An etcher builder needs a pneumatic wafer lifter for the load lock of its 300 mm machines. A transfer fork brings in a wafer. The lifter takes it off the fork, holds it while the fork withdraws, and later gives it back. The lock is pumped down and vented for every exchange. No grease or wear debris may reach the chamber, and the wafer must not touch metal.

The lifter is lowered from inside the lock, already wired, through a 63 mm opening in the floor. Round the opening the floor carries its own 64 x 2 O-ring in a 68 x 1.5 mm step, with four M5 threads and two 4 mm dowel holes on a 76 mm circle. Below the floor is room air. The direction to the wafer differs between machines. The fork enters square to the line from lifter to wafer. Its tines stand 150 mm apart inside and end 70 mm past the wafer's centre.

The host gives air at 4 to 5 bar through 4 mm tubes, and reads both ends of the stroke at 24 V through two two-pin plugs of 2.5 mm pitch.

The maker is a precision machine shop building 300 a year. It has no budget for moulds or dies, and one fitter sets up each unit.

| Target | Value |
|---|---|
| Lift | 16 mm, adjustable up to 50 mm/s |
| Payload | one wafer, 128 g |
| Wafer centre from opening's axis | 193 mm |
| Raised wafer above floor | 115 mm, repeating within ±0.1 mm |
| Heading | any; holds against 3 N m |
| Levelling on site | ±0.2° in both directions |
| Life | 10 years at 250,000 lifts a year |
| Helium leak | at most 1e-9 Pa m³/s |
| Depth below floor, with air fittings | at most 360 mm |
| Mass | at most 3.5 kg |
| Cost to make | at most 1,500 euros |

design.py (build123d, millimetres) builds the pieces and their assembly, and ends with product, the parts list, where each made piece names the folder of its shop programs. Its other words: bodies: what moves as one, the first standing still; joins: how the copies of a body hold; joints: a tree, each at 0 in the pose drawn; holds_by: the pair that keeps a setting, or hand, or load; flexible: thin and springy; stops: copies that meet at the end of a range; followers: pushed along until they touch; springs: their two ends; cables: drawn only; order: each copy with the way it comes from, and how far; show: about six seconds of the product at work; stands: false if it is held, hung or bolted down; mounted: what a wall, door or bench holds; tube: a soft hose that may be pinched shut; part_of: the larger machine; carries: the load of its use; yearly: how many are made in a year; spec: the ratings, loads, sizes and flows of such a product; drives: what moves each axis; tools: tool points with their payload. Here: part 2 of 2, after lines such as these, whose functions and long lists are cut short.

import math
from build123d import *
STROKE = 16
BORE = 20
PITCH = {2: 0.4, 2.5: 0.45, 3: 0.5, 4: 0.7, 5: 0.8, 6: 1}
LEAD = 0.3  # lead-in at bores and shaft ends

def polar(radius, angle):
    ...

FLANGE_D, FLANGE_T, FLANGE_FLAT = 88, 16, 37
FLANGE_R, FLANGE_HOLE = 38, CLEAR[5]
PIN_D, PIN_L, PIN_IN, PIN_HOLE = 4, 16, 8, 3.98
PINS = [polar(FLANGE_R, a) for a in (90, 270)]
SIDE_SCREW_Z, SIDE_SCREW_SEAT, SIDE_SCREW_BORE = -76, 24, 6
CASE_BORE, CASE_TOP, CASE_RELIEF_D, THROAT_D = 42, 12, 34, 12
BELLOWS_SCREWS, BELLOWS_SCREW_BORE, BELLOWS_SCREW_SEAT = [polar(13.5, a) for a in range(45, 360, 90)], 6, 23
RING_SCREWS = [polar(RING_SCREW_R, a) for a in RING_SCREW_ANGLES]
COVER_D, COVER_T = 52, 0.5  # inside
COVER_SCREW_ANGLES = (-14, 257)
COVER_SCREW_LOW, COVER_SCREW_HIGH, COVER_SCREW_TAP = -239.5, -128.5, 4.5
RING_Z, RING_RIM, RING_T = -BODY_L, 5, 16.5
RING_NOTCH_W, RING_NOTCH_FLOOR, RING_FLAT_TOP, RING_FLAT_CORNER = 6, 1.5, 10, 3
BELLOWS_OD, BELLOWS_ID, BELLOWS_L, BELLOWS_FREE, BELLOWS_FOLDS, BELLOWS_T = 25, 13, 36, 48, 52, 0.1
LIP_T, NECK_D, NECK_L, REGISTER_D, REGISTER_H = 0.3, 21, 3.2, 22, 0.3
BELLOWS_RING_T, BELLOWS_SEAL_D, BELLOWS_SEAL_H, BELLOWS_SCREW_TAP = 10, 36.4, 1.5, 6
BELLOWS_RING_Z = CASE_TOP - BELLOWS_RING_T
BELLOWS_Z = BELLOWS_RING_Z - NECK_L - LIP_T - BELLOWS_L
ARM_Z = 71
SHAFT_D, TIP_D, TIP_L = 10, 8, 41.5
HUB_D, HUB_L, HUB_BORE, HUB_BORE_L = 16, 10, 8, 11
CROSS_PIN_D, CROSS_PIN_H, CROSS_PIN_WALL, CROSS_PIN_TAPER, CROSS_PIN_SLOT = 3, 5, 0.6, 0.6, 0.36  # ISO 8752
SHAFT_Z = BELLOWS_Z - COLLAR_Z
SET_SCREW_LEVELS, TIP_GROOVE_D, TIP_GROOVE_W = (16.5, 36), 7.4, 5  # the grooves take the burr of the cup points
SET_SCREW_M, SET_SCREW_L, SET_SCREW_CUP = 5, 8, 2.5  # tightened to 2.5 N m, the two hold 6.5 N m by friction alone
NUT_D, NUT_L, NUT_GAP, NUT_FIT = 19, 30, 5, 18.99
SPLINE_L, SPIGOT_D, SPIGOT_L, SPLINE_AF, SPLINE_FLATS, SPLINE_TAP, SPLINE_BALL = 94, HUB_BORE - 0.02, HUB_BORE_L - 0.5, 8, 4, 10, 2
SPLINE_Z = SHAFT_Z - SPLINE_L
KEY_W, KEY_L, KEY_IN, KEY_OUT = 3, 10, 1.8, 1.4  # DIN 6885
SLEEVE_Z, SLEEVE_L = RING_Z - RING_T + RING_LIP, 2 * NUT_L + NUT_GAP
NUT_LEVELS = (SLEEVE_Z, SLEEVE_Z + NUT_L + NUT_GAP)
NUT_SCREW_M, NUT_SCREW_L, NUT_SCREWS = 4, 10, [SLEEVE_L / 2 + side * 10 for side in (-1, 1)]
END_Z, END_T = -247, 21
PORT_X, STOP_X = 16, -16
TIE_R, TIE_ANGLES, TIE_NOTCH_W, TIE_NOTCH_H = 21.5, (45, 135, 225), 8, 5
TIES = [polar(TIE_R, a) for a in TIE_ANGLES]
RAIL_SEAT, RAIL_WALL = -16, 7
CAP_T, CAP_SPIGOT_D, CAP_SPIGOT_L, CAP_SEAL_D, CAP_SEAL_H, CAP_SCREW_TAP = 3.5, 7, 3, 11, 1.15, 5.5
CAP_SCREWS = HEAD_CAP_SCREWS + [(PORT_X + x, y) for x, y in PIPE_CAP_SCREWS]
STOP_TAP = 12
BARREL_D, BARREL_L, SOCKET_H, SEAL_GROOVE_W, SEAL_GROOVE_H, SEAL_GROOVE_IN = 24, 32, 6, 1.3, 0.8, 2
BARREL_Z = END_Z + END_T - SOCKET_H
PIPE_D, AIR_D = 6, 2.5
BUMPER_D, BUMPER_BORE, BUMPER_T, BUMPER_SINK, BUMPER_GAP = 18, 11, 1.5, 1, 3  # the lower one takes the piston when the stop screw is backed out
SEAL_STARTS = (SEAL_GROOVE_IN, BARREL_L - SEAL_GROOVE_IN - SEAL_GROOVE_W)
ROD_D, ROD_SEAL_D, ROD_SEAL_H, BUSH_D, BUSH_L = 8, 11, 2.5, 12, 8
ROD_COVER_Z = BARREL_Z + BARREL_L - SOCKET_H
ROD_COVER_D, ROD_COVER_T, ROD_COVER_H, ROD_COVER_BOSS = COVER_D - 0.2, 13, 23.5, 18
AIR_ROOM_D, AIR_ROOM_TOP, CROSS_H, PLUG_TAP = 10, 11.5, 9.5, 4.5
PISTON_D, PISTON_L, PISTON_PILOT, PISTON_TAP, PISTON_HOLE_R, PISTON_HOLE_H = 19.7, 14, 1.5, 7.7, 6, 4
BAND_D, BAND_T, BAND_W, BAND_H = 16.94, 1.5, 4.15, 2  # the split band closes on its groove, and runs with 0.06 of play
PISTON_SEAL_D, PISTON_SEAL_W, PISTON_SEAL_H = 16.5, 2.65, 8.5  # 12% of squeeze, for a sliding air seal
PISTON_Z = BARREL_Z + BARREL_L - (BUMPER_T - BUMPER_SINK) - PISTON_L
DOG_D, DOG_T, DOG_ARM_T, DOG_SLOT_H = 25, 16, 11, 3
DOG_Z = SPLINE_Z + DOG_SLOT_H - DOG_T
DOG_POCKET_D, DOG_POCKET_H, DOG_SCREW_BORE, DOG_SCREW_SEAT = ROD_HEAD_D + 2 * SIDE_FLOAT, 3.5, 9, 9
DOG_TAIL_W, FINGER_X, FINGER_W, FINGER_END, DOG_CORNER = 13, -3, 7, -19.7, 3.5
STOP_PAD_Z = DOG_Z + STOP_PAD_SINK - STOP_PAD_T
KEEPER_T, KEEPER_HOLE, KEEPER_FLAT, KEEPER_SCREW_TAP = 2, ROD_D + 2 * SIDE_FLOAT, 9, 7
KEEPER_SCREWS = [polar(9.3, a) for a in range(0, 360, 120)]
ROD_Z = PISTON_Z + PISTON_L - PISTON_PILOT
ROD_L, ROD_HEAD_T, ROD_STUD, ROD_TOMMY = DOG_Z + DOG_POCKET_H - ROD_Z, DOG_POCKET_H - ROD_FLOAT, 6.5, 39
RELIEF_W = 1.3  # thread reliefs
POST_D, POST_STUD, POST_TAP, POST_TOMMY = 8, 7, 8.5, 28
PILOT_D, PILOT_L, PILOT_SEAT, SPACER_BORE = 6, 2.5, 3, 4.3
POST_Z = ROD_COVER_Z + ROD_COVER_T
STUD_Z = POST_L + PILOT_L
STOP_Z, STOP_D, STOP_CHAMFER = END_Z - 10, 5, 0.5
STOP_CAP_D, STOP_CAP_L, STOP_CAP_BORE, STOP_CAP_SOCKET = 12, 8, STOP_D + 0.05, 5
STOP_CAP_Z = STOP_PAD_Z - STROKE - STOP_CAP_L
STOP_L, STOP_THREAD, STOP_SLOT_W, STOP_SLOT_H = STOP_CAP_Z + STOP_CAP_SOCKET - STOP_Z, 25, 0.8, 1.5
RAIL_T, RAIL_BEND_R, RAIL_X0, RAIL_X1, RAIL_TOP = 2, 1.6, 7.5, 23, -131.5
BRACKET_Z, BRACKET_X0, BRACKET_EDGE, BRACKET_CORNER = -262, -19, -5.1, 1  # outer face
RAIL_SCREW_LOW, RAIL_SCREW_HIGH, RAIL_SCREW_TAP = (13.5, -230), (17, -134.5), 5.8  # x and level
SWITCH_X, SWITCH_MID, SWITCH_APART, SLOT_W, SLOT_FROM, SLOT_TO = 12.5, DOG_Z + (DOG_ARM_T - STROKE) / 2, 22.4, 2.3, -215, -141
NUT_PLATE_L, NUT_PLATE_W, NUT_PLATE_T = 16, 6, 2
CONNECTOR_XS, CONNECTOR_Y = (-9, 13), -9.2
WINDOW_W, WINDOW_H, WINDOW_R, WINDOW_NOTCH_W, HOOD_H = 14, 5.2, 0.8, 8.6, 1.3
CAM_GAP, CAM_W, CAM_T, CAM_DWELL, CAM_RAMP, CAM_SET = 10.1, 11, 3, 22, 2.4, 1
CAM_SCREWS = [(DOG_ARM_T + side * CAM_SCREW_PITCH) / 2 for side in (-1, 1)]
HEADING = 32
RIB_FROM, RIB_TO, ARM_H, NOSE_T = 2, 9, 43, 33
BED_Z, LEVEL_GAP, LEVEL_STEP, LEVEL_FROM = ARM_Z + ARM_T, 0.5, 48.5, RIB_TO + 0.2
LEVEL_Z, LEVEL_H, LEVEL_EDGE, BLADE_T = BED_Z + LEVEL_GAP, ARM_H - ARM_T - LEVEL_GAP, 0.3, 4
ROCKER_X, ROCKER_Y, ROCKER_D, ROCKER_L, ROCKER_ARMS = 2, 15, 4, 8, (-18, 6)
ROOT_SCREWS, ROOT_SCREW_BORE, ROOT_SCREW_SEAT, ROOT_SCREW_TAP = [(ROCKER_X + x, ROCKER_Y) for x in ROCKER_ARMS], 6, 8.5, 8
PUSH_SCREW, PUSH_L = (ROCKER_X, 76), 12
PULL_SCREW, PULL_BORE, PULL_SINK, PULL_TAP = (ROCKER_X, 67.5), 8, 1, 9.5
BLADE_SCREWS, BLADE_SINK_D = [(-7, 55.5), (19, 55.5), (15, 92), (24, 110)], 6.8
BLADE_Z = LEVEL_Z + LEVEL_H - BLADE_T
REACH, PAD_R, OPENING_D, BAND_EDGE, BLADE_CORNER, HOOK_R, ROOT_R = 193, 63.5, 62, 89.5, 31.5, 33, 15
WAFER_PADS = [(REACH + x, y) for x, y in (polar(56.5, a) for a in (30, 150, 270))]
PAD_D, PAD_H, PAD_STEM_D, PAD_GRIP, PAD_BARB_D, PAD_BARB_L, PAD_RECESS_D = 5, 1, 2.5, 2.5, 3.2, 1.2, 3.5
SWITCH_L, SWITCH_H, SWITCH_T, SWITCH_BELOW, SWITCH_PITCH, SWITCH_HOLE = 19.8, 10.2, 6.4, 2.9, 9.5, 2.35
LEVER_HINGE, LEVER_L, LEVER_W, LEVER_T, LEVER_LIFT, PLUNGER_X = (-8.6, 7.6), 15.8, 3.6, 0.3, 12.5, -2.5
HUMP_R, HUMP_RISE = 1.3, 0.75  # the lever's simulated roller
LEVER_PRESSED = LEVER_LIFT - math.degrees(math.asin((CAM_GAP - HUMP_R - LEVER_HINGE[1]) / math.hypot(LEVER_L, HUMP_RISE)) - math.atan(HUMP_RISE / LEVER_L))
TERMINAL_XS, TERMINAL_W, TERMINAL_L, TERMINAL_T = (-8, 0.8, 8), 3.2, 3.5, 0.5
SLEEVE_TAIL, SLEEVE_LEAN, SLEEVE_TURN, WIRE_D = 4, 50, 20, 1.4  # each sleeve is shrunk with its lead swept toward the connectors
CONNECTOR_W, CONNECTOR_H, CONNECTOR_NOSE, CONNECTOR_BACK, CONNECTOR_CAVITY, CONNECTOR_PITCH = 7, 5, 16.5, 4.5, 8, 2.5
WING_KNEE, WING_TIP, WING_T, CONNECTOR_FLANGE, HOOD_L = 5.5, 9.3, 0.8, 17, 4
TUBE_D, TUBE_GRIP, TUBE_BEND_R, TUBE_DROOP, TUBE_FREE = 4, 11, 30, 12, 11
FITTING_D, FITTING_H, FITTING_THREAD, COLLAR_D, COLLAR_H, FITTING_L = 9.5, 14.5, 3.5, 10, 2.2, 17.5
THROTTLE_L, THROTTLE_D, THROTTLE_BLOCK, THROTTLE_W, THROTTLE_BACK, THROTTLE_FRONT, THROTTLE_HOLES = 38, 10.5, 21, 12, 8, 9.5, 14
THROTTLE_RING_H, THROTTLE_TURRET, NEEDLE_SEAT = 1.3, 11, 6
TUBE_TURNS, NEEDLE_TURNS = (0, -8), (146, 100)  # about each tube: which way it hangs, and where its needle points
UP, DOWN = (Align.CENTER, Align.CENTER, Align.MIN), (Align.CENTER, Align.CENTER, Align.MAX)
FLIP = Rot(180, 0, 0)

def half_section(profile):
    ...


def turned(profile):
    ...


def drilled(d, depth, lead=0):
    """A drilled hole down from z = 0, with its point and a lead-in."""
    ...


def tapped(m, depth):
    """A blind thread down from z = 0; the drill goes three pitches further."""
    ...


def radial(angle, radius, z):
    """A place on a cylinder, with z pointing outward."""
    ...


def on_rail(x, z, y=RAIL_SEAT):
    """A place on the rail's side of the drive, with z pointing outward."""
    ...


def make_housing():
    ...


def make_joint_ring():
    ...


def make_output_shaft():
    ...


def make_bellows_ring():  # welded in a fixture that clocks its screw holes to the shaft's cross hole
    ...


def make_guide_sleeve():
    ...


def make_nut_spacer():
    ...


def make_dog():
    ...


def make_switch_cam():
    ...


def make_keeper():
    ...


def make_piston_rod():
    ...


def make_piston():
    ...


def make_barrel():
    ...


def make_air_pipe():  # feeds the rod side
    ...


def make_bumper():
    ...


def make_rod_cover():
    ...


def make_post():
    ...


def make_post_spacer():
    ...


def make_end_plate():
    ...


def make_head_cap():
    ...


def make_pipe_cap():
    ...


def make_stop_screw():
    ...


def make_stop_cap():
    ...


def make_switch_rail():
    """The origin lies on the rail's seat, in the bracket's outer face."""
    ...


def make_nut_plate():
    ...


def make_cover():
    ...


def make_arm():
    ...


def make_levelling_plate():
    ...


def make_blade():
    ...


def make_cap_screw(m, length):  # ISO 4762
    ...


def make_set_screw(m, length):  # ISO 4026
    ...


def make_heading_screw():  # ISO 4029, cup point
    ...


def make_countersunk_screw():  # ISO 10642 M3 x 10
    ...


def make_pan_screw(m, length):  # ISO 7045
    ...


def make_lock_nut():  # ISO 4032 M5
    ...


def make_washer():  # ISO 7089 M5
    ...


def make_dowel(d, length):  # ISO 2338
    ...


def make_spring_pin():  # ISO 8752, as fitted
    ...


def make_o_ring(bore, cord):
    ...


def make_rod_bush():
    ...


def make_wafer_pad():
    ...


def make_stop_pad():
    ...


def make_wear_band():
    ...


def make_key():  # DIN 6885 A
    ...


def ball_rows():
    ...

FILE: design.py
def make_spline_shaft():  # ends as ordered from its maker
    with BuildPart() as spline:
        revolve(half_section([(0, 0), (SHAFT_D, 0, LEAD), (SHAFT_D, SPLINE_L, LEAD), (SPIGOT_D, SPLINE_L),
                              (SPIGOT_D, SPLINE_L + SPIGOT_L, 0.5), (0, SPLINE_L + SPIGOT_L)]), Axis.Z)
        extrude(ball_rows(), SPLINE_L, mode=Mode.SUBTRACT)
        with GridLocations(SPLINE_AF + SHAFT_D, 0, 2, 1):
            Box(SHAFT_D, SHAFT_D, SPLINE_FLATS, align=UP, mode=Mode.SUBTRACT)
        with Locations(FLIP):
            add(tapped(5, SPLINE_TAP), mode=Mode.SUBTRACT)
        with Locations(*[radial(a, SPIGOT_D / 2, SPLINE_L + CROSS_PIN_H) for a in (0, 180)]):
            add(drilled(CROSS_PIN_D, SPIGOT_D / 2, 2 * LEAD), mode=Mode.SUBTRACT)
    return spline.part


def make_spline_nut():
    with BuildPart() as nut:
        revolve(half_section([(SHAFT_D + 0.06, 0), (NUT_FIT, 0, 0.5), (NUT_FIT, NUT_L, 0.5), (SHAFT_D + 0.06, NUT_L)]), Axis.Z)
        extrude(offset(ball_rows(), -0.02, mode=Mode.PRIVATE), NUT_L)
        with Locations(radial(0, NUT_D / 2 - KEY_IN, NUT_L / 2)):
            add(make_key(), mode=Mode.SUBTRACT)
    return nut.part


def make_bellows():
    wall, rise = REGISTER_D + 2 * BELLOWS_T, REGISTER_H + BELLOWS_T  # each end diaphragm has a flat cuff, and a step that fits the register
    cuff = [(REGISTER_D, rise), (REGISTER_D, 0), (BELLOWS_OD, 0), (BELLOWS_OD, BELLOWS_T), (wall, BELLOWS_T), (wall, rise + BELLOWS_T)]
    step, bead = (BELLOWS_L - 2 * rise) / (2 * BELLOWS_FOLDS), 4 * BELLOWS_T
    outer, inner = [], []
    for k in range(1, 2 * BELLOWS_FOLDS):  # the welds, at the bore and the rim in turn
        z = rise + k * step
        edge, crotch, d, inward = (inner, outer, BELLOWS_ID, 1) if k % 2 else (outer, inner, BELLOWS_OD, -1)
        edge += [(d, z - BELLOWS_T), (d, z + BELLOWS_T)]
        crotch.append((d + inward * bead, z))
    return turned([*cuff, *outer, *[(d, BELLOWS_L - z) for d, z in cuff[::-1]], *inner[::-1]])


def make_switch_case():
    top = SWITCH_H - SWITCH_BELOW
    with BuildPart() as case:
        with Locations((0, top - SWITCH_H / 2, 0)):
            Box(SWITCH_L, SWITCH_H, SWITCH_T, align=UP)
        chamfer(case.edges().filter_by(Axis.Z), 0.4)
        with GridLocations(SWITCH_PITCH, 0, 2, 1):
            Hole(SWITCH_HOLE / 2)
        with Locations((PLUNGER_X, top - 1.4, SWITCH_T / 2)):
            Box(2.9, 2.8, 2.1, mode=Mode.SUBTRACT)  # the plunger's guide
        with Locations((*LEVER_HINGE, SWITCH_T / 2)):
            Cylinder(0.65, LEVER_W + 0.2, mode=Mode.SUBTRACT)
    return case.part


def make_switch_lever():
    under = (PLUNGER_X - LEVER_HINGE[0]) * math.tan(math.radians(LEVER_LIFT)) + LEVER_HINGE[1] - 0.1
    foot = SWITCH_H - SWITCH_BELOW - 1
    with BuildPart() as lever:
        with BuildSketch(Location((*LEVER_HINGE, SWITCH_T / 2), (0, 0, LEVER_LIFT))):
            with Locations((LEVER_L, 0)):
                SlotCenterToCenter(2 * HUMP_RISE, 2 * HUMP_R, rotation=90)
                SlotCenterToCenter(2 * HUMP_RISE, 2 * (HUMP_R - LEVER_T), rotation=90, mode=Mode.SUBTRACT)
                Rectangle(LEVER_L, LEVER_L, align=(Align.CENTER, Align.MAX), mode=Mode.SUBTRACT)
            Rectangle(LEVER_L - HUMP_R + LEVER_T, LEVER_T, align=(Align.MIN, Align.CENTER))
            Circle(0.6)
        extrude(amount=LEVER_W / 2, both=True)
        with Locations(Location((PLUNGER_X, (under + foot) / 2, SWITCH_T / 2), (90, 0, 0))):
            Cylinder(1, under - foot)  # the plunger
    return lever.part


def make_switch_terminal():
    with BuildPart() as tab:
        Box(TERMINAL_T, TERMINAL_W, TERMINAL_L, align=UP)
        with Locations(radial(0, 0, TERMINAL_L - TERMINAL_W / 2)):
            Cylinder(WIRE_D / 2, 2, mode=Mode.SUBTRACT)
    return tab.part


SWEPT = Pos(0, 0, TERMINAL_L) * Rot(0, 0, SLEEVE_TURN) * Rot(0, -SLEEVE_LEAN, 0) * Rot(0, 0, -SLEEVE_TURN)  # where the lead leaves its tab


def make_terminal_sleeve():
    with BuildPart() as sleeve:
        with BuildSketch(Plane.XY.offset(0.5)):
            Ellipse(0.9, 1.9)
        with BuildSketch(Pos(0, 0, TERMINAL_L) * Rot(0, -SLEEVE_LEAN / 2, 0)):
            Ellipse(1.4, 2)
        with BuildSketch(SWEPT * Pos(0, 0, SLEEVE_TAIL)):
            Ellipse(1.1, 1.2)
        loft(ruled=True)
        Box(TERMINAL_T, TERMINAL_W, TERMINAL_L, align=UP, mode=Mode.SUBTRACT)
        with Locations(SWEPT):
            Cylinder(WIRE_D / 2 + 0.05, SLEEVE_TAIL, align=UP, mode=Mode.SUBTRACT)
    return sleeve.part


def make_connector():
    """The origin lies in the panel's outer face; the plug comes from -z."""
    half = CONNECTOR_W / 2
    with BuildPart() as shell:
        with BuildSketch(Plane.XZ):
            with Locations((0, -CONNECTOR_NOSE)):
                Rectangle(CONNECTOR_W, CONNECTOR_NOSE + CONNECTOR_BACK, align=(Align.CENTER, Align.MIN))
            with Locations((0, RAIL_T)):
                Rectangle(CONNECTOR_FLANGE, 1, align=(Align.CENTER, Align.MIN))
            Polygon((half, -CONNECTOR_NOSE), (WING_KNEE, 2 - CONNECTOR_NOSE), (WING_TIP, -0.1), (WING_TIP - WING_T, -0.1),
                    (WING_KNEE - WING_T, 2.5 - CONNECTOR_NOSE), (half, 1.3 - CONNECTOR_NOSE), align=None)  # snap wing
            mirror(about=Plane.YZ)
        extrude(amount=CONNECTOR_H / 2, both=True)
        with BuildSketch():
            RectangleRounded(WINDOW_W - 0.2, CONNECTOR_H, WINDOW_R)  # fills the window
        extrude(amount=RAIL_T)
        with Locations((0, -CONNECTOR_H / 2, -CONNECTOR_NOSE)):  # the hood under which the plug's lock catches
            Box(CONNECTOR_W - 0.4, HOOD_H, HOOD_L, align=(Align.CENTER, Align.MAX, Align.MIN))
            Box(CONNECTOR_W - 2.4, HOOD_H / 2, HOOD_L, align=(Align.CENTER, Align.MAX, Align.MIN), mode=Mode.SUBTRACT)
        with Locations((0, 0, -CONNECTOR_NOSE)):
            Box(CONNECTOR_W - 1.4, CONNECTOR_H - 1.4, CONNECTOR_CAVITY, align=UP, mode=Mode.SUBTRACT)
            Box(1, CONNECTOR_H, CONNECTOR_CAVITY, align=(Align.CENTER, Align.MIN, Align.MIN), mode=Mode.SUBTRACT)  # key
        with GridLocations(CONNECTOR_PITCH, 0, 2, 1):
            Box(0.7, 0.7, 2 * CONNECTOR_NOSE, mode=Mode.SUBTRACT)
            Cylinder(WIRE_D / 2 + 0.2, CONNECTOR_BACK, align=UP, mode=Mode.SUBTRACT)
    return shell.part


def make_connector_pin():
    with BuildPart() as pin:
        Box(0.7, 0.7, CONNECTOR_NOSE - 2, align=DOWN)
    return pin.part


def make_fitting():
    floor = FITTING_L - TUBE_GRIP
    return turned([(AIR_D, -FITTING_THREAD), (5, -FITTING_THREAD, 0.5), (5, 0), (FITTING_D, 0, LEAD), (FITTING_D, FITTING_H, 0.5), (6, FITTING_H),
                   (6, FITTING_H - 3), (TUBE_D, FITTING_H - 3), (TUBE_D, floor), (AIR_D, floor)])


def make_release_collar():
    return turned([(TUBE_D + 0.2, FITTING_H - 3), (6, FITTING_H - 3), (6, FITTING_L - COLLAR_H), (COLLAR_D, FITTING_L - COLLAR_H, LEAD),
                   (COLLAR_D, FITTING_L, 0.5), (TUBE_D + 0.2, FITTING_L, LEAD)])


TUBE_END = Pos(0, TUBE_BEND_R, 0) * Rot(-TUBE_DROOP, 0, 0) * Pos(0, -TUBE_BEND_R, TUBE_FREE)  # where it enters the speed controller


def make_tube():
    """The origin lies where the tube leaves its fitting."""
    bend_end = (TUBE_END * Pos(0, 0, -TUBE_FREE)).position
    with BuildPart() as tube:
        with BuildLine() as path:
            Line((0, 0, -TUBE_GRIP), (0, 0, 0))
            TangentArc((0, 0, 0), bend_end, tangent=(0, 0, 1))
            Line(bend_end, (TUBE_END * Pos(0, 0, TUBE_GRIP)).position)
        with BuildSketch(Plane.XY.offset(-TUBE_GRIP)):
            Circle(TUBE_D / 2)
            Circle(AIR_D / 2, mode=Mode.SUBTRACT)
        sweep(path=path.line)
    return tube.part


def make_throttle():
    """Along z about its middle; the needle stands on +x."""
    end = THROTTLE_L / 2
    neck = end - COLLAR_H - 0.6 - THROTTLE_RING_H
    with BuildPart() as body:
        revolve(half_section([(AIR_D, 0), (THROTTLE_D, 0), (THROTTLE_D, neck), (7, neck), (7, end - COLLAR_H), (COLLAR_D, end - COLLAR_H, LEAD), (COLLAR_D, end, 0.5), (AIR_D, end)]), Axis.Z)
        mirror(about=Plane.XY)
        with BuildSketch(Plane.XZ):
            with Locations((-THROTTLE_BACK, 0)):
                RectangleRounded(THROTTLE_BACK + THROTTLE_FRONT, THROTTLE_BLOCK, 2, align=(Align.MIN, Align.CENTER))
        extrude(amount=THROTTLE_W / 2, both=True)
        with Locations(radial(0, 0, 0)):
            Cylinder(THROTTLE_W / 2 - 0.2, THROTTLE_TURRET, align=UP)
        with Locations(radial(0, THROTTLE_TURRET, 0)):
            Cylinder(6 / 2, NEEDLE_SEAT, align=DOWN, mode=Mode.SUBTRACT)
        with BuildSketch(Plane.XZ):
            with Locations(*[(THROTTLE_FRONT - 3.5, side * THROTTLE_HOLES / 2) for side in (-1, 1)]):
                Circle(3.2 / 2)
        extrude(amount=THROTTLE_W, both=True, mode=Mode.SUBTRACT)
        Hole(AIR_D / 2)
        with Locations(Pos(0, 0, end), FLIP * Pos(0, 0, end)):
            Cylinder(TUBE_D / 2, TUBE_GRIP, align=DOWN, mode=Mode.SUBTRACT)
    return body.part


def make_throttle_ring():
    return turned([(7, 0), (COLLAR_D, 0), (COLLAR_D, THROTTLE_RING_H, LEAD), (7, THROTTLE_RING_H)])


def make_throttle_needle():
    with BuildPart() as needle:
        revolve(half_section([(0, -NEEDLE_SEAT), (6, -NEEDLE_SEAT), (6, 0), (9.5, 0), (9.5, 1.2, LEAD), (6, 1.2), (6, 3), (3, 3), (3, 7), (0, 7)]), Axis.Z)
        for d, z, high, ribs in ((9, 3, 2.2, 24), (5.8, 7, 4.3, 16)):  # knurled lock nut and knob
            with BuildSketch(Plane.XY.offset(z)):
                Polygon(*[polar(d / 2 - 0.25 * (k % 2), 180 * k / ribs) for k in range(2 * ribs)], align=None)
            extrude(amount=high)
    return needle.part



LYING = Pos(0, 0, FLANGE_D / 2) * Location(Plane.YZ)
TURNED_ARM = LYING * Rot(0, 0, HEADING)


def at(z, x=0, y=0):
    return LYING * Pos(x, y, z)


def on_arm(z, x=0, y=0):
    return TURNED_ARM * Pos(x, y, z)


def spot(place, x=0, y=0, z=0):
    return [round(v, 3) for v in (place * Pos(x, y, z)).position]


def way(place, x=0, y=0, z=1):
    return [round(v, 4) for v in (place * Pos(x, y, z)).position - place.position]


SWITCH_FACE = RAIL_SEAT - RAIL_T
SWITCH_LEVELS = (SWITCH_MID + SWITCH_APART / 2, SWITCH_MID - SWITCH_APART / 2)  # up, down
SWITCHES = [LYING * Location(Plane((SWITCH_X, SWITCH_FACE, SWITCH_LEVELS[0]), (0, 0, 1), (0, -1, 0))),
            LYING * Location(Plane((SWITCH_X, SWITCH_FACE - SWITCH_T, SWITCH_LEVELS[1]), (0, 0, -1), (0, 1, 0)))]
PRESSED = Pos(*LEVER_HINGE) * Rot(0, 0, -LEVER_PRESSED) * Pos(*LEVER_HINGE).inverse()
TERMINALS = [[switch * Pos(x, -SWITCH_BELOW, SWITCH_T / 2) * Rot(90, 0, turn) for x in TERMINAL_XS] for switch, turn in zip(SWITCHES, (0, 180))]
CONNECTORS = [at(BRACKET_Z, x, CONNECTOR_Y) for x in CONNECTOR_XS]
FITTINGS = [at(END_Z - CAP_T, x) * FLIP for x in (0, PORT_X)]
TUBES = [fitting * Pos(0, 0, FITTING_L) * Rot(0, 0, turn) for fitting, turn in zip(FITTINGS, TUBE_TURNS)]
THROTTLES = [tube * TUBE_END * Pos(0, 0, THROTTLE_L / 2) * Rot(0, 0, turn - needle) for tube, turn, needle in zip(TUBES, TUBE_TURNS, NEEDLE_TURNS)]
RING_LEVEL = THROTTLE_L / 2 - COLLAR_H - 0.6 - THROTTLE_RING_H
SEAL_LEVELS = [BARREL_Z + z + SEAL_GROOVE_W / 2 for z in SEAL_STARTS]

if __name__ == "__main__":
    post, post_spacer, bumper, nut_plate, wafer_pad = make_post(), make_post_spacer(), make_bumper(), make_nut_plate(), make_wafer_pad()
    spline_nut, key, pin, lever, terminal = make_spline_nut(), make_key(), make_dowel(PIN_D, PIN_L), make_switch_lever(), make_switch_terminal()
    assembly = Compound(children=[
        at(0) * make_housing(),  # Housing-1
        *[at(PIN_IN - PIN_L, x, y) * pin for x, y in PINS],  # Locating pin
        at(SHAFT_Z) * make_output_shaft(),  # Output shaft-1
        at(BELLOWS_Z) * make_bellows(),  # Bellows-1
        at(BELLOWS_RING_Z) * make_bellows_ring(),  # Bellows ring-1
        at(CASE_TOP - BELLOWS_SEAL_H / 2) * make_o_ring(36, 2),  # Bellows O-ring-1
        *[at(BELLOWS_SCREW_SEAT, x, y) * make_cap_screw(3, 16) for x, y in BELLOWS_SCREWS],  # Bellows screw
        at(SPLINE_Z) * make_spline_shaft(),  # Spline shaft-1
        LYING * radial(0, -HUB_D / 2, SHAFT_Z + CROSS_PIN_H) * make_spring_pin(),  # Cross pin-1
        *[at(z) * spline_nut for z in NUT_LEVELS],  # Spline nut
        at(SLEEVE_Z + NUT_L) * make_nut_spacer(),  # Nut spacer-1
        *[LYING * radial(0, NUT_D / 2 - KEY_IN, z + NUT_L / 2) * key for z in NUT_LEVELS],  # Key
        at(SLEEVE_Z) * make_guide_sleeve(),  # Guide sleeve-1
        *[LYING * radial(180, NUT_FIT / 2 + NUT_SCREW_L, SLEEVE_Z + z) * make_set_screw(NUT_SCREW_M, NUT_SCREW_L) for z in NUT_SCREWS],  # Guide screw
        LYING * radial(180, SIDE_SCREW_SEAT, SIDE_SCREW_Z) * make_cap_screw(3, 8),  # Side screw-1
        at(RING_Z) * make_joint_ring(),  # Joint ring-1
        *[at(RING_Z - RING_NOTCH_FLOOR, x, y) * FLIP * make_cap_screw(3, 8) for x, y in RING_SCREWS],  # Ring screw
        at(DOG_Z) * make_dog(),  # Dog-1
        at(STOP_PAD_Z, STOP_X) * make_stop_pad(),  # Stop pad-1
        at(DOG_Z + DOG_SCREW_SEAT) * FLIP * make_cap_screw(5, 12),  # Dog screw-1
        LYING * on_rail(0, DOG_Z + DOG_ARM_T / 2, FINGER_END) * make_switch_cam(),  # Switch cam-1
        *[LYING * on_rail(FINGER_X, DOG_Z + z, FINGER_END - CAM_T) * make_pan_screw(2.5, 8) for z in CAM_SCREWS],  # Cam screw
        at(ROD_Z) * make_piston_rod(),  # Piston rod-1
        at(DOG_Z - KEEPER_T) * make_keeper(),  # Keeper-1
        *[at(DOG_Z - KEEPER_T, x, y) * FLIP * make_cap_screw(2.5, 8) for x, y in KEEPER_SCREWS],  # Keeper screw
        *[at(POST_Z, x, y) * post for x, y in TIES],  # Post
        at(ROD_COVER_Z) * make_rod_cover(),  # Rod cover-1
        at(ROD_COVER_Z + ROD_COVER_H - BUSH_L - ROD_SEAL_H / 2) * make_o_ring(8, 1.8),  # Rod seal-1
        at(ROD_COVER_Z + ROD_COVER_H - BUSH_L) * make_rod_bush(),  # Rod bush-1

        LYING * radial(0, ROD_COVER_D / 2 - 0.3, ROD_COVER_Z + CROSS_H) * make_set_screw(3, 3),  # Air plug-1
        *[at(z) * bumper for z in (PISTON_Z + PISTON_L, BARREL_Z - BUMPER_SINK)],  # Bumper
        at(PISTON_Z) * make_piston(),  # Piston-1
        at(PISTON_Z + PISTON_SEAL_H + PISTON_SEAL_W / 2) * make_o_ring(16, 2),  # Piston seal-1
        at(PISTON_Z + BAND_H + 0.05) * make_wear_band(),  # Wear band-1
        at(BARREL_Z) * make_barrel(),  # Barrel-1
        *[at(z) * make_o_ring(22, 1) for z in SEAL_LEVELS],  # Barrel O-ring
        at(BARREL_Z, PORT_X) * make_air_pipe(),  # Air pipe-1
        *[at(z, PORT_X) * make_o_ring(4.2, 1) for z in SEAL_LEVELS],  # Pipe O-ring
        *[at(END_Z + END_T, x, y) * post_spacer for x, y in TIES],  # Post spacer
        at(END_Z) * make_end_plate(),  # End plate-1
        *[at(END_Z + TIE_NOTCH_H, x, y) * FLIP * make_cap_screw(4, 55) for x, y in TIES],  # Tie screw
        *[at(END_Z + CAP_SEAL_H / 2, x) * make_o_ring(7, 1.5) for x in (0, PORT_X)],  # Cap O-ring
        at(END_Z) * make_head_cap(),  # Head cap-1
        at(END_Z, PORT_X) * make_pipe_cap(),  # Pipe cap-1
        *[at(END_Z - CAP_T, x, y) * FLIP * make_pan_screw(2.5, 8) for x, y in CAP_SCREWS],  # Cap screw
        at(STOP_Z, STOP_X) * Rot(0, 0, 40) * make_stop_screw(),  # Stop screw-1
        at(STOP_CAP_Z, STOP_X) * make_stop_cap(),  # Stop cap-1
        at(END_Z, STOP_X) * FLIP * make_washer(),  # Stop washer-1
        at(END_Z - 1, STOP_X) * FLIP * Rot(0, 0, 30) * make_lock_nut(),  # Stop nut-1
        at(BRACKET_Z, 0, RAIL_SEAT) * make_switch_rail(),  # Switch rail-1
        *[LYING * on_rail(x, z, SWITCH_FACE) * make_pan_screw(2.5, 6) for x, z in (RAIL_SCREW_LOW, RAIL_SCREW_HIGH)],  # Rail screw
        *[switch * make_switch_case() for switch in SWITCHES],  # Switch
        *[place * lever for place in (SWITCHES[0] * PRESSED, SWITCHES[1])],  # Switch lever
        *[place * terminal for row in TERMINALS for place in row],  # Switch terminal
        *[place * make_terminal_sleeve() for row in TERMINALS for place in row[:2]],  # Terminal sleeve
        *[LYING * on_rail(SWITCH_X, z, RAIL_SEAT + NUT_PLATE_T) * nut_plate for z in SWITCH_LEVELS],  # Nut plate
        *[LYING * on_rail(SWITCH_X, z + side * SWITCH_PITCH / 2, SWITCH_FACE - SWITCH_T) * make_pan_screw(2, 12) for z in SWITCH_LEVELS for side in (-1, 1)],  # Switch screw
        *[place * make_connector() for place in CONNECTORS],  # Connector
        *[place * Pos(side * CONNECTOR_PITCH / 2, 0, 0) * make_connector_pin() for place in CONNECTORS for side in (-1, 1)],  # Connector pin
        at(END_Z) * make_cover(),  # Cover-1
        *[LYING * radial(a, COVER_D / 2 + COVER_T, z) * make_pan_screw(2, 4) for a in COVER_SCREW_ANGLES for z in (COVER_SCREW_LOW, COVER_SCREW_HIGH)],  # Cover screw
        *[place * make_fitting() for place in FITTINGS],  # Fitting
        *[place * make_release_collar() for place in FITTINGS],  # Release collar
        *[place * make_tube() for place in TUBES],  # Air tube
        *[place * make_throttle() for place in THROTTLES],  # Speed controller
        *[place * end * Pos(0, 0, RING_LEVEL) * make_throttle_ring() for place in THROTTLES for end in (Pos(), FLIP)],  # Controller ring
        *[place * radial(0, THROTTLE_TURRET, 0) * make_throttle_needle() for place in THROTTLES],  # Controller needle
        on_arm(ARM_Z) * make_arm(),  # Arm-1
        *[TURNED_ARM * radial(0, TIP_GROOVE_D / 2 + SET_SCREW_L, ARM_Z + z) * make_heading_screw() for z in SET_SCREW_LEVELS],  # Heading screw
        on_arm(BED_Z + LEVEL_GAP / 2, ROCKER_X, ROCKER_Y + ROCKER_L / 2) * Rot(90, 0, 0) * make_dowel(ROCKER_D, ROCKER_L),  # Rocker pin-1
        on_arm(LEVEL_Z) * make_levelling_plate(),  # Levelling plate-1
        *[on_arm(LEVEL_Z + ROOT_SCREW_SEAT, x, y) * make_cap_screw(3, 16) for x, y in ROOT_SCREWS],  # Root screw
        on_arm(BED_Z + PUSH_L, *PUSH_SCREW) * make_set_screw(4, PUSH_L),  # Push screw-1
        on_arm(BLADE_Z - PULL_SINK, *PULL_SCREW) * make_cap_screw(4, 16),  # Pull screw-1
        on_arm(BLADE_Z) * make_blade(),  # Blade-1
        *[on_arm(BLADE_Z + BLADE_T - 0.04, x, y) * make_countersunk_screw() for x, y in BLADE_SCREWS],  # Blade screw
        *[on_arm(BLADE_Z + BLADE_T, x, y) * wafer_pad for x, y in WAFER_PADS],  # Wafer pad
    ])


def made(name, material, finish, **more):
    return {name: {"folder": name.lower().replace(" ", "_"), "material": material, "finish": finish, **more}}


def thread(male, m, start, end):
    return {"male": male, "d": m, "pitch": PITCH[m], "from": start, "to": end}


def copies(name, count):
    return [f"{name}-{k + 1}" for k in range(count)]


def put(names, side, travel, **more):
    return {"put": names if isinstance(names, list) else [names], "from": side, "travel": travel, **more}


def lead(colour, terminal, bends, connector, side):
    """A wire from a switch terminal, through the bends (x, y, level), to a connector pin."""
    tip, tail = terminal * SWEPT, connector * Pos(side * CONNECTOR_PITCH / 2, 0, 0)
    points = [Vector(spot(tip, z=SLEEVE_TAIL)), *(Vector(spot(LYING, *p)) for p in bends), Vector(spot(tail, z=CONNECTOR_BACK))]
    ways = [list(((b - a).normalized() + (c - b).normalized()).normalized()) for a, b, c in zip(points, points[1:], points[2:])]
    run = [(spot(tip), way(tip)), (points[0], way(tip)), *zip(points[1:-1], ways), (points[-1], way(tail, z=-1)), (spot(tail), way(tail, z=-1))]
    return {"d": WIRE_D, "finish": f"{colour} plastic", "through": [["frame", list(p), w] for p, w in run]}


ALUMINIUM, STAINLESS, SATIN, BRIGHT = "aluminium 6061-T6", "stainless steel 304", "satin aluminium", "stainless steel"
ABOVE, BELOW, RAIL_SIDE = way(LYING), way(LYING, z=-1), way(LYING, y=-1, z=0)
SPLINE = "ball spline 10 mm, lightly preloaded, two keyed nuts 19 x 30, shaft ends machined to order"
BELLOWS = (f"edge-welded bellows capsule {BELLOWS_OD} x {BELLOWS_ID}, {BELLOWS_FOLDS} folds, wall {BELLOWS_T}, free length {BELLOWS_FREE}, AM350 hardened, "
           f"rated 3 million cycles from {BELLOWS_L} to {BELLOWS_L + STROKE} long with 1 bar outside")
SWITCH = "limit switch with simulated roller lever, Omron SS pattern, changeover, gold contacts, 30 V DC 0.1 A"
CONNECTOR = "panel receptacle with snap wings, 2 pins at 2.5 mm, keyed, 3 A"
FITTING = "push-in pneumatic fitting M5, 4 mm tube, round body with inner hexagon, 10 bar"
THROTTLE = "in-line speed controller for 4 mm tube, one needle with lock nut, 9 bar"
NITRILE, VITON = {"material": "rubber NBR", "finish": "black rubber"}, {"material": "rubber FKM", "finish": "black rubber"}
YELLOW_ZINC = {"finish": "brass"}
THRUST = math.pi / 4 * BORE**2 / 10  # N for each bar

product = {
    "name": "Pneumatic wafer lifter",
    "yearly": 300,
    "part_of": "load lock of a dry etcher for 300 mm wafers",
    "stands": False,
    "mounted": ["Housing-1"],
    "pieces": {
        **made("Housing", ALUMINIUM, SATIN), **made("Guide sleeve", ALUMINIUM, SATIN), **made("Nut spacer", ALUMINIUM, SATIN),
        **made("Output shaft", "stainless steel 316", BRIGHT), **made("Bellows ring", "stainless steel 316", BRIGHT),
        **made("Dog", "stainless steel 303", BRIGHT), **made("Keeper", STAINLESS, BRIGHT), **made("Switch cam", STAINLESS, BRIGHT),
        **made("Piston rod", "stainless steel 303", BRIGHT, threads=[thread(True, 5, [0, 0, -RELIEF_W], [0, 0, -ROD_STUD])]),
        **made("Piston", ALUMINIUM, SATIN, threads=[thread(False, 5, [0, 0, PISTON_L - PISTON_PILOT], [0, 0, PISTON_L - PISTON_PILOT - PISTON_TAP])]),
        **made("Barrel", ALUMINIUM, "#3a3b3c anodised aluminium"), **made("Rod cover", ALUMINIUM, "#1e1e20 anodised aluminium"),
        **made("Air pipe", "stainless steel 303", BRIGHT), **made("Bumper", "rubber NBR", "black rubber"),
        **made("Post", "stainless steel 303", BRIGHT, threads=[thread(True, 4, [0, 0, STUD_Z + RELIEF_W], [0, 0, STUD_Z + POST_STUD])]),
        **made("Post spacer", "stainless steel 303", BRIGHT),
        **made("Joint ring", ALUMINIUM, SATIN, threads=[thread(False, 4, [x, y, PILOT_SEAT - RING_T], [x, y, PILOT_SEAT + POST_TAP - RING_T]) for x, y in TIES]),
        **made("End plate", ALUMINIUM, SATIN, threads=[thread(False, 5, [STOP_X, 0, 0], [STOP_X, 0, STOP_TAP])]),
        **made("Head cap", ALUMINIUM, SATIN), **made("Pipe cap", ALUMINIUM, SATIN),
        **made("Stop screw", STAINLESS, BRIGHT, threads=[thread(True, 5, [0, 0, 0], [0, 0, STOP_THREAD])]), **made("Stop cap", "stainless steel 303", BRIGHT),
        **made("Switch rail", "structural steel S355", "nickel"), **made("Nut plate", STAINLESS, BRIGHT), **made("Cover", STAINLESS, BRIGHT),
        **made("Arm", STAINLESS, BRIGHT), **made("Levelling plate", ALUMINIUM, SATIN),
        **made("Blade", ALUMINIUM, "#55575a anodised aluminium"),
        "Wafer pad": {"bought": "push-in stem bumper, FKM, head 5 x 1, for a 2.5 hole in 2.5 thick", **VITON, "grams": 0.07},
        "Bellows": {"bought": BELLOWS, "material": "stainless steel AM350", "finish": BRIGHT, "grams": 31, "flexible": True},
        "Spline shaft": {"bought": SPLINE, "material": "bearing steel 100Cr6", "finish": "bright steel", "grams": 56,
                         "threads": [thread(False, 5, [0, 0, 0], [0, 0, SPLINE_TAP])]},
        "Spline nut": {"bought": SPLINE, "material": "bearing steel 100Cr6", "finish": "bright steel", "grams": 38},
        "Key": {"bought": "parallel key DIN6885 A 3 x 3 x 10, steel C45", "material": "steel C45", "finish": "bright steel", "grams": 0.66},
        "Rod bush": {"bought": "sintered bronze bush 8 x 12 x 8", "material": "sintered bronze SINT-A50, oil-soaked", "finish": "bronze, brass-coloured", "grams": 3.32},
        "Wear band": {"bought": "split PTFE wear ring 20 x 17 x 4", "material": "PTFE", "finish": "grey plastic", "grams": 0.7, "flexible": True},
        "Stop pad": {"bought": "polyurethane rubber disc 10 x 3, 90 Shore A", "material": "rubber PU", "finish": "#c8a050 rubber", "grams": 0.28},
        "Bellows O-ring": {"bought": "ORING 36x2", **VITON},
        "Rod seal": {"bought": "ORING 8x1.8", **NITRILE}, "Piston seal": {"bought": "ORING 16x2", **NITRILE},
        "Barrel O-ring": {"bought": "ORING 22x1", **NITRILE}, "Pipe O-ring": {"bought": "ORING 4.2x1", **NITRILE}, "Cap O-ring": {"bought": "ORING 7x1.5", **NITRILE},
        "Locating pin": {"bought": "ISO2338 4x16", "finish": BRIGHT}, "Rocker pin": {"bought": "ISO2338 4x8", "finish": BRIGHT},
        "Cross pin": {"bought": "slotted spring pin ISO 8752 3 x 16, heavy duty, 6.32 kN", "material": "spring steel", "finish": "oiled spring steel",
                      "grams": 0.528, "flexible": True},
        "Guide screw": {"bought": "ISO4026 M4x10"},
        "Side screw": {"bought": "ISO4762 M3x8", "finish": BRIGHT}, "Ring screw": {"bought": "ISO4762 M3x8", "finish": BRIGHT},
        "Dog screw": {"bought": "ISO4762 M5x12"}, "Keeper screw": {"bought": "ISO4762 M2.5x8"}, "Air plug": {"bought": "ISO4026 M3x3"},
        "Tie screw": {"bought": "ISO4762 M4x55", **YELLOW_ZINC}, "Cap screw": {"bought": "ISO7045 M2.5x8", **YELLOW_ZINC},
        "Rail screw": {"bought": "ISO7045 M2.5x6", **YELLOW_ZINC}, "Switch screw": {"bought": "ISO7045 M2x12", "finish": "zinc steel"},
        "Cover screw": {"bought": "ISO7045 M2x4", "finish": "blackened steel"}, "Cam screw": {"bought": "ISO7045 M2.5x8", **YELLOW_ZINC},
        "Stop washer": {"bought": "ISO7089 M5", "finish": BRIGHT}, "Stop nut": {"bought": "ISO4032 M5", "finish": BRIGHT},
        "Heading screw": {"bought": "socket set screw with cup point, ISO 4029 M5 x 8, A2", "material": STAINLESS, "finish": BRIGHT, "grams": 0.95,
                          "threads": [thread(True, SET_SCREW_M, [0, 0, 0], [0, 0, -SET_SCREW_L])]},
        # The screws in the blind holes of arm and bellows ring are the vented kind for vacuum, drawn solid
        "Bellows screw": {"bought": "ISO4762 M3x16", "finish": BRIGHT}, "Root screw": {"bought": "ISO4762 M3x16", "finish": BRIGHT},
        "Push screw": {"bought": "ISO4026 M4x12", "finish": BRIGHT}, "Pull screw": {"bought": "ISO4762 M4x16", "finish": BRIGHT},
        "Blade screw": {"bought": "ISO10642 M3x10", "finish": BRIGHT},
        "Switch": {"bought": SWITCH, "material": "pbt", "finish": "black plastic", "grams": 1.3},
        "Switch lever": {"bought": SWITCH, "material": "stainless steel 301", "finish": BRIGHT, "grams": 0.15},
        "Switch terminal": {"bought": SWITCH, "material": "brass", "finish": "brass", "grams": 0.04},
        "Terminal sleeve": {"bought": "heat-shrink sleeve 3.2 mm, 7 long", "material": "rubber", "finish": "black rubber", "grams": 0.04},
        "Connector": {"bought": CONNECTOR, "material": "PA6", "finish": "white plastic", "grams": 0.7},
        "Connector pin": {"bought": CONNECTOR, "material": "brass", "finish": "tin", "grams": 0.06},
        "Fitting": {"bought": FITTING, "material": "brass", "finish": "nickel", "grams": 6, "threads": [thread(True, 5, [0, 0, 0], [0, 0, -FITTING_THREAD])]},
        "Release collar": {"bought": FITTING, "material": "pom", "finish": "black plastic", "grams": 0.25},
        "Air tube": {"bought": "polyurethane air tube 4 x 2.5, 39 long", "material": "TPU", "finish": "#e6d21e plastic", "grams": 0.35, "tube": TUBE_D},
        "Speed controller": {"bought": THROTTLE, "material": "pbt", "finish": "black plastic", "grams": 7,
                             "threads": [thread(False, 6, [THROTTLE_TURRET, 0, 0], [THROTTLE_TURRET - NEEDLE_SEAT, 0, 0])]},
        "Controller ring": {"bought": THROTTLE, "material": "brass", "finish": "nickel", "grams": 0.5},
        "Controller needle": {"bought": THROTTLE, "material": "brass", "finish": "nickel", "grams": 4, "threads": [thread(True, 6, [0, 0, 0], [0, 0, -NEEDLE_SEAT])]},
    },
    "bodies": {
        "frame": ["Housing-1"],
        "shaft": ["Output shaft-1", "Spline shaft-1", "Dog-1", "Dog screw-1", "Keeper-1", *copies("Keeper screw", 3), "Piston rod-1", "Piston-1",
                  "Piston seal-1", "Wear band-1", "Cross pin-1", "Stop pad-1", "Switch cam-1", *copies("Cam screw", 2)],
        "arm": ["Arm-1", *copies("Heading screw", 2), "Rocker pin-1", "Levelling plate-1", *copies("Root screw", 2), "Push screw-1", "Pull screw-1", "Blade-1",
                *copies("Blade screw", 4), *copies("Wafer pad", 3)],
        "up lever": ["Switch lever-1"],
        "down lever": ["Switch lever-2"],
    },
    "joins": [
        *[[pin, "Housing-1", "press"] for pin in copies("Locating pin", 2)],
        ["Cross pin-1", "Output shaft-1", "press"],
        ["Spline shaft-1", "Output shaft-1", "glue"],  # retaining compound fills the spigot's play
        ["Stop cap-1", "Stop screw-1", "glue"],  # retaining compound; the load goes through the cap's floor
        ["Bellows-1", "Bellows ring-1", "weld"],  # by laser; the other end is welded to the shaft's lip and stands under springs
        ["Rod bush-1", "Rod cover-1", "press"],
        ["Bumper-1", "Rod cover-1", "glue"], ["Bumper-2", "End plate-1", "glue"], ["Stop pad-1", "Dog-1", "glue"],
        *[[connector, "Switch rail-1", "snap"] for connector in copies("Connector", 2)],
        *[[sleeve, f"Switch terminal-{k}", "crimp"] for sleeve, k in zip(copies("Terminal sleeve", 4), (1, 2, 4, 5))],  # shrunk on over the solder joint
        *[[f"Air tube-{k}", f"{grip}-{k}", "press"] for k in (1, 2) for grip in ("Fitting", "Speed controller")],  # held by a toothed collet
        ["Air plug-1", "Rod cover-1", "glue"],  # thread sealant
        *[[screw, "Guide sleeve-1", "glue"] for screw in copies("Guide screw", 2)],  # thread locker
        ["Piston rod-1", "Piston-1", "glue"], ["Dog screw-1", "Spline shaft-1", "glue"],  # thread locker
        *[[screw, "Dog-1", "glue"] for screw in copies("Keeper screw", 3) + copies("Cam screw", 2)],  # thread locker
        *[[pad, "Blade-1", "snap"] for pad in copies("Wafer pad", 3)],
    ],
    "joints": [
        {"name": "lift", "type": "slide", "on": "frame", "moves": "shaft", "at": spot(at(SLEEVE_Z + SLEEVE_L / 2)), "axis": ABOVE, "range": [-STROKE, 0]},
        {"name": "heading", "type": "hinge", "on": "shaft", "moves": "arm", "at": spot(at(ARM_Z + ARM_H / 2)), "axis": ABOVE, "holds_by": ["Heading screw-1", "Output shaft-1"]},
        *[{"name": name, "type": "hinge", "on": "frame", "moves": name, "at": spot(switch, *LEVER_HINGE, SWITCH_T / 2), "axis": way(switch, z=-1), "range": [-start, LEVER_LIFT - start]}
          for name, switch, start in zip(("up lever", "down lever"), SWITCHES, (LEVER_PRESSED, 0))],
    ],
    "stops": [{"joint": "lift", "at": 0, "between": ["Piston-1", "Bumper-1"]}, {"joint": "lift", "at": -STROKE, "between": ["Stop pad-1", "Stop cap-1"]}],
    "followers": [{"joint": "up lever", "between": ["Switch lever-1", "Switch cam-1"], "toward": -1}, {"joint": "down lever", "between": ["Switch lever-2", "Switch cam-1"], "toward": -1}],
    "springs": [{"copy": "Bellows-1", "from": ["shaft", spot(at(BELLOWS_Z))], "to": ["frame", spot(at(BELLOWS_Z + BELLOWS_L))]}],
    # Rated is the lifting thrust at 4 bar and peak that at 5 bar; lowering gives 106 N at 4 bar. The needles set the speed.
    "drives": [{"joint": "lift", "by": ["Barrel-1", "Piston-1"], "rated": round(4 * THRUST), "peak": round(5 * THRUST), "speed": 50, "brake": False}],
    "tools": [{"on": "Blade-1", "at": spot(on_arm(BLADE_Z + BLADE_T + PAD_H, REACH)), "payload_kg": 0.128}],
    # Air: 4 to 5 bar from the host's five-port valve. The middle port lifts, the side port lowers through the air pipe;
    # each speed controller meters its port's exhaust.
    # Signals: 24 V DC, 10 mA from the host's inputs, on 0.2 mm2 wire; blue is COM and red is NO.
    # Switch-1 (up) goes to Connector-1 and Switch-2 (down) to Connector-2. The host's stop circuit shuts off the air.
    # The leads loop out of the slot and lie close on the cover, so that they pass the floor's opening.
    "cables": [
        lead("blue", TERMINALS[0][0], [(25, -16.5, -167), (26, -10.5, -177), (26.5, -7.5, -197.5), (25.5, -15, -214.5), (20, -22.5, -228.5),
                                       (3.5, -29, -246.5), (-6, -24.5, -251.5), (-8.5, -13, -251.5)], CONNECTORS[0], 1),
        lead("red", TERMINALS[0][1], [(24.5, -17.5, -157.5), (23.5, -14, -170), (23.5, -14, -188), (24, -18, -202), (16, -24.5, -226),
                                      (2.5, -29.5, -244), (-8, -24, -249), (-10.5, -13, -251)], CONNECTORS[0], -1),
        lead("blue", TERMINALS[1][0], [(24.5, -17.5, -173.5), (28.5, -9, -181), (27.5, -2, -195), (28.5, -9, -214.5), (21, -21.5, -232.5),
                                       (7, -27.5, -246.5), (4.5, -19.5, -250.5), (12, -11, -252)], CONNECTORS[1], 1),
        lead("red", TERMINALS[1][1], [(24.5, -17.5, -181.5), (28.5, -9, -187.5), (30, -1, -199), (29, -6.5, -215), (23.5, -18.5, -231.5),
                                      (4, -28, -251.5), (-0.5, -20.5, -254), (9.5, -11.5, -252.5)], CONNECTORS[1], -1),
    ],
    "order": [
        {"put": ["Housing-1"]},
        put(copies("Locating pin", 2), BELOW, 20),
        {"group": "bellows unit", "steps": [
            {"put": ["Output shaft-1"]}, put("Bellows-1", ABOVE, 170), put("Bellows ring-1", ABOVE, 130), put("Bellows O-ring-1", ABOVE, 120)]},
        {"group": "spline", "steps": [  # the first nut comes on the shaft, the second is slid on from its dummy shaft
            {"put": ["Spline shaft-1", "Spline nut-2"]}, put("Nut spacer-1", BELOW, 60), put("Spline nut-1", BELOW, 50),
            put(copies("Key", 2), way(LYING, x=1, z=0), 10), put("Guide sleeve-1", BELOW, 90), put(copies("Guide screw", 2), way(LYING, x=-1, z=0), 20)]},
        {"group": "core", "steps": [  # pinned on the bench, with the hub on a V-block: no torque goes through the bellows
            {"put": ["@bellows unit"]}, put("@spline", BELOW, 20), put("Cross pin-1", way(LYING, x=1, z=0), 25)]},
        put("@core", BELOW, 250),
        put("Joint ring-1", BELOW, 40), put(copies("Ring screw", 4), BELOW, 30),
        put("Side screw-1", way(LYING, x=-1, z=0), 20),
        put(copies("Bellows screw", 4), ABOVE, 25),  # once the guide is locked, so that the bellows lies untwisted
        {"group": "dog", "steps": [{"put": ["Dog-1"]}, put("Stop pad-1", BELOW, 10)]},
        put("@dog", BELOW, 20), put("Dog screw-1", BELOW, 30), put("Switch cam-1", RAIL_SIDE, 15), put(copies("Cam screw", 2), RAIL_SIDE, 15),
        put("Piston rod-1", BELOW, 20), put("Keeper-1", BELOW, 60), put(copies("Keeper screw", 3), BELOW, 60),
        put(copies("Post", 3), BELOW, 80),
        {"group": "rod end", "steps": [
            {"put": ["Rod cover-1"]}, put("Air plug-1", way(LYING, x=1, z=0), 10), put("Rod seal-1", ABOVE, 20), put("Rod bush-1", ABOVE, 20), put("Bumper-1", BELOW, 15)]},
        put("@rod end", BELOW, 40),
        {"group": "piston", "steps": [{"put": ["Piston-1"]}, put("Piston seal-1", ABOVE, 15), put("Wear band-1", BELOW, 15)]},  # greased
        put("@piston", BELOW, 20),
        {"group": "barrel", "steps": [{"put": ["Barrel-1"]}, put("Barrel O-ring-1", BELOW, 10), put("Barrel O-ring-2", ABOVE, 10)]},
        put("@barrel", BELOW, 30),
        {"group": "pipe", "steps": [{"put": ["Air pipe-1"]}, put("Pipe O-ring-1", BELOW, 10), put("Pipe O-ring-2", ABOVE, 10)]},
        put("@pipe", BELOW, 40),
        {"group": "head end", "steps": [
            {"put": ["End plate-1"]}, put("Bumper-2", ABOVE, 15), put(copies("Cap O-ring", 2), BELOW, 10), put(["Head cap-1", "Pipe cap-1"], BELOW, 15),
            put(copies("Cap screw", 6), BELOW, 15), put("Stop screw-1", ABOVE, 40), put(copies("Tie screw", 3), BELOW, 65), put(copies("Post spacer", 3), ABOVE, 45)]},
        put("@head end", BELOW, 85),  # the tie screws carry the spacers in, and are then drawn up in the posts
        {"put": ["Stop cap-1"], "path": [way(LYING, z=STOP_CAP_L), way(LYING, x=-25, z=0)]},  # in between two posts, under the raised dog
        put("Stop washer-1", BELOW, 20), put("Stop nut-1", BELOW, 20),
        put([*copies("Fitting", 2), *copies("Release collar", 2)], BELOW, 20),
        {"group": "switches", "steps": [
            {"put": ["Switch rail-1"]},
            put([*copies("Connector", 2), *copies("Connector pin", 4)], ABOVE, 25),
            put([*copies("Switch", 2), *copies("Switch lever", 2), *copies("Switch terminal", 6)], RAIL_SIDE, 15),
            put(copies("Nut plate", 2), way(LYING, y=1, z=0), 15), put(copies("Switch screw", 4), RAIL_SIDE, 15),
            put(copies("Terminal sleeve", 4), way(LYING, x=1, z=0), 15)]},
        put("@switches", RAIL_SIDE, 40), put(copies("Rail screw", 2), RAIL_SIDE, 15),
        put("Cover-1", BELOW, 160),
        *[put([f"Cover screw-{2 * k + 1}", f"Cover screw-{2 * k + 2}"], way(LYING, *polar(1, a), 0), 10) for k, a in enumerate(COVER_SCREW_ANGLES)],
        put(copies("Air tube", 2), BELOW, 25),
        *[put([f"Speed controller-{k}", f"Controller needle-{k}", f"Controller ring-{2 * k - 1}", f"Controller ring-{2 * k}"], way(THROTTLES[k - 1]), 25) for k in (1, 2)],
        put("Arm-1", ABOVE, 50), put(copies("Heading screw", 2), way(TURNED_ARM, x=1, z=0), 20),
        put("Rocker pin-1", ABOVE, 20), put("Levelling plate-1", ABOVE, 20), put(copies("Root screw", 2), ABOVE, 25),
        put("Push screw-1", ABOVE, 20), put("Pull screw-1", ABOVE, 25),
        put("Blade-1", ABOVE, 15), put(copies("Blade screw", 4), ABOVE, 15), put(copies("Wafer pad", 3), ABOVE, 10),
    ],
    "show": [{"move": {"heading": 20}, "seconds": 1}, {"move": {"heading": 0}, "seconds": 1},
             *[{"move": {"lift": level}, "seconds": 1} for level in (-STROKE, 0, -STROKE, 0)]],
    "carries": [{"on": copies("Wafer pad", 3), "newtons": 1.3, "way": BELOW}],
    "spec": {
        "grams": 2700,
        "volts": 24,
        "mates": [["Housing-1", f"PCD {2 * FLANGE_R}"]],
        # 15 N of weight and wafer, up to 15 N from the bellows and 15 N of seal friction; vacuum adds 28 N upward.
        "work": [{"drive": "lift", "by": "fluid", "out": "lift", "travel": STROKE, "newtons": 45, "rated": round(4 * THRUST)}],
        "flows": [{"of": "air", "bar": 5, "in": spot(THROTTLES[0], z=THROTTLE_L / 2 - 2), "out": spot(at(BARREL_Z + 5)), "bore": 2},
                  {"of": "air", "bar": 5, "in": spot(THROTTLES[1], z=THROTTLE_L / 2 - 2), "out": spot(at(ROD_COVER_Z + CROSS_H, AIR_ROOM_D / 2 + 1)), "bore": 2}],
        "loads": [{"in": "Barrel-1", "bar": 5}, {"on": "Connector-1", "newtons": 20, "way": ABOVE}, {"joint": "heading", "newton_metres": 3}],
    },
}
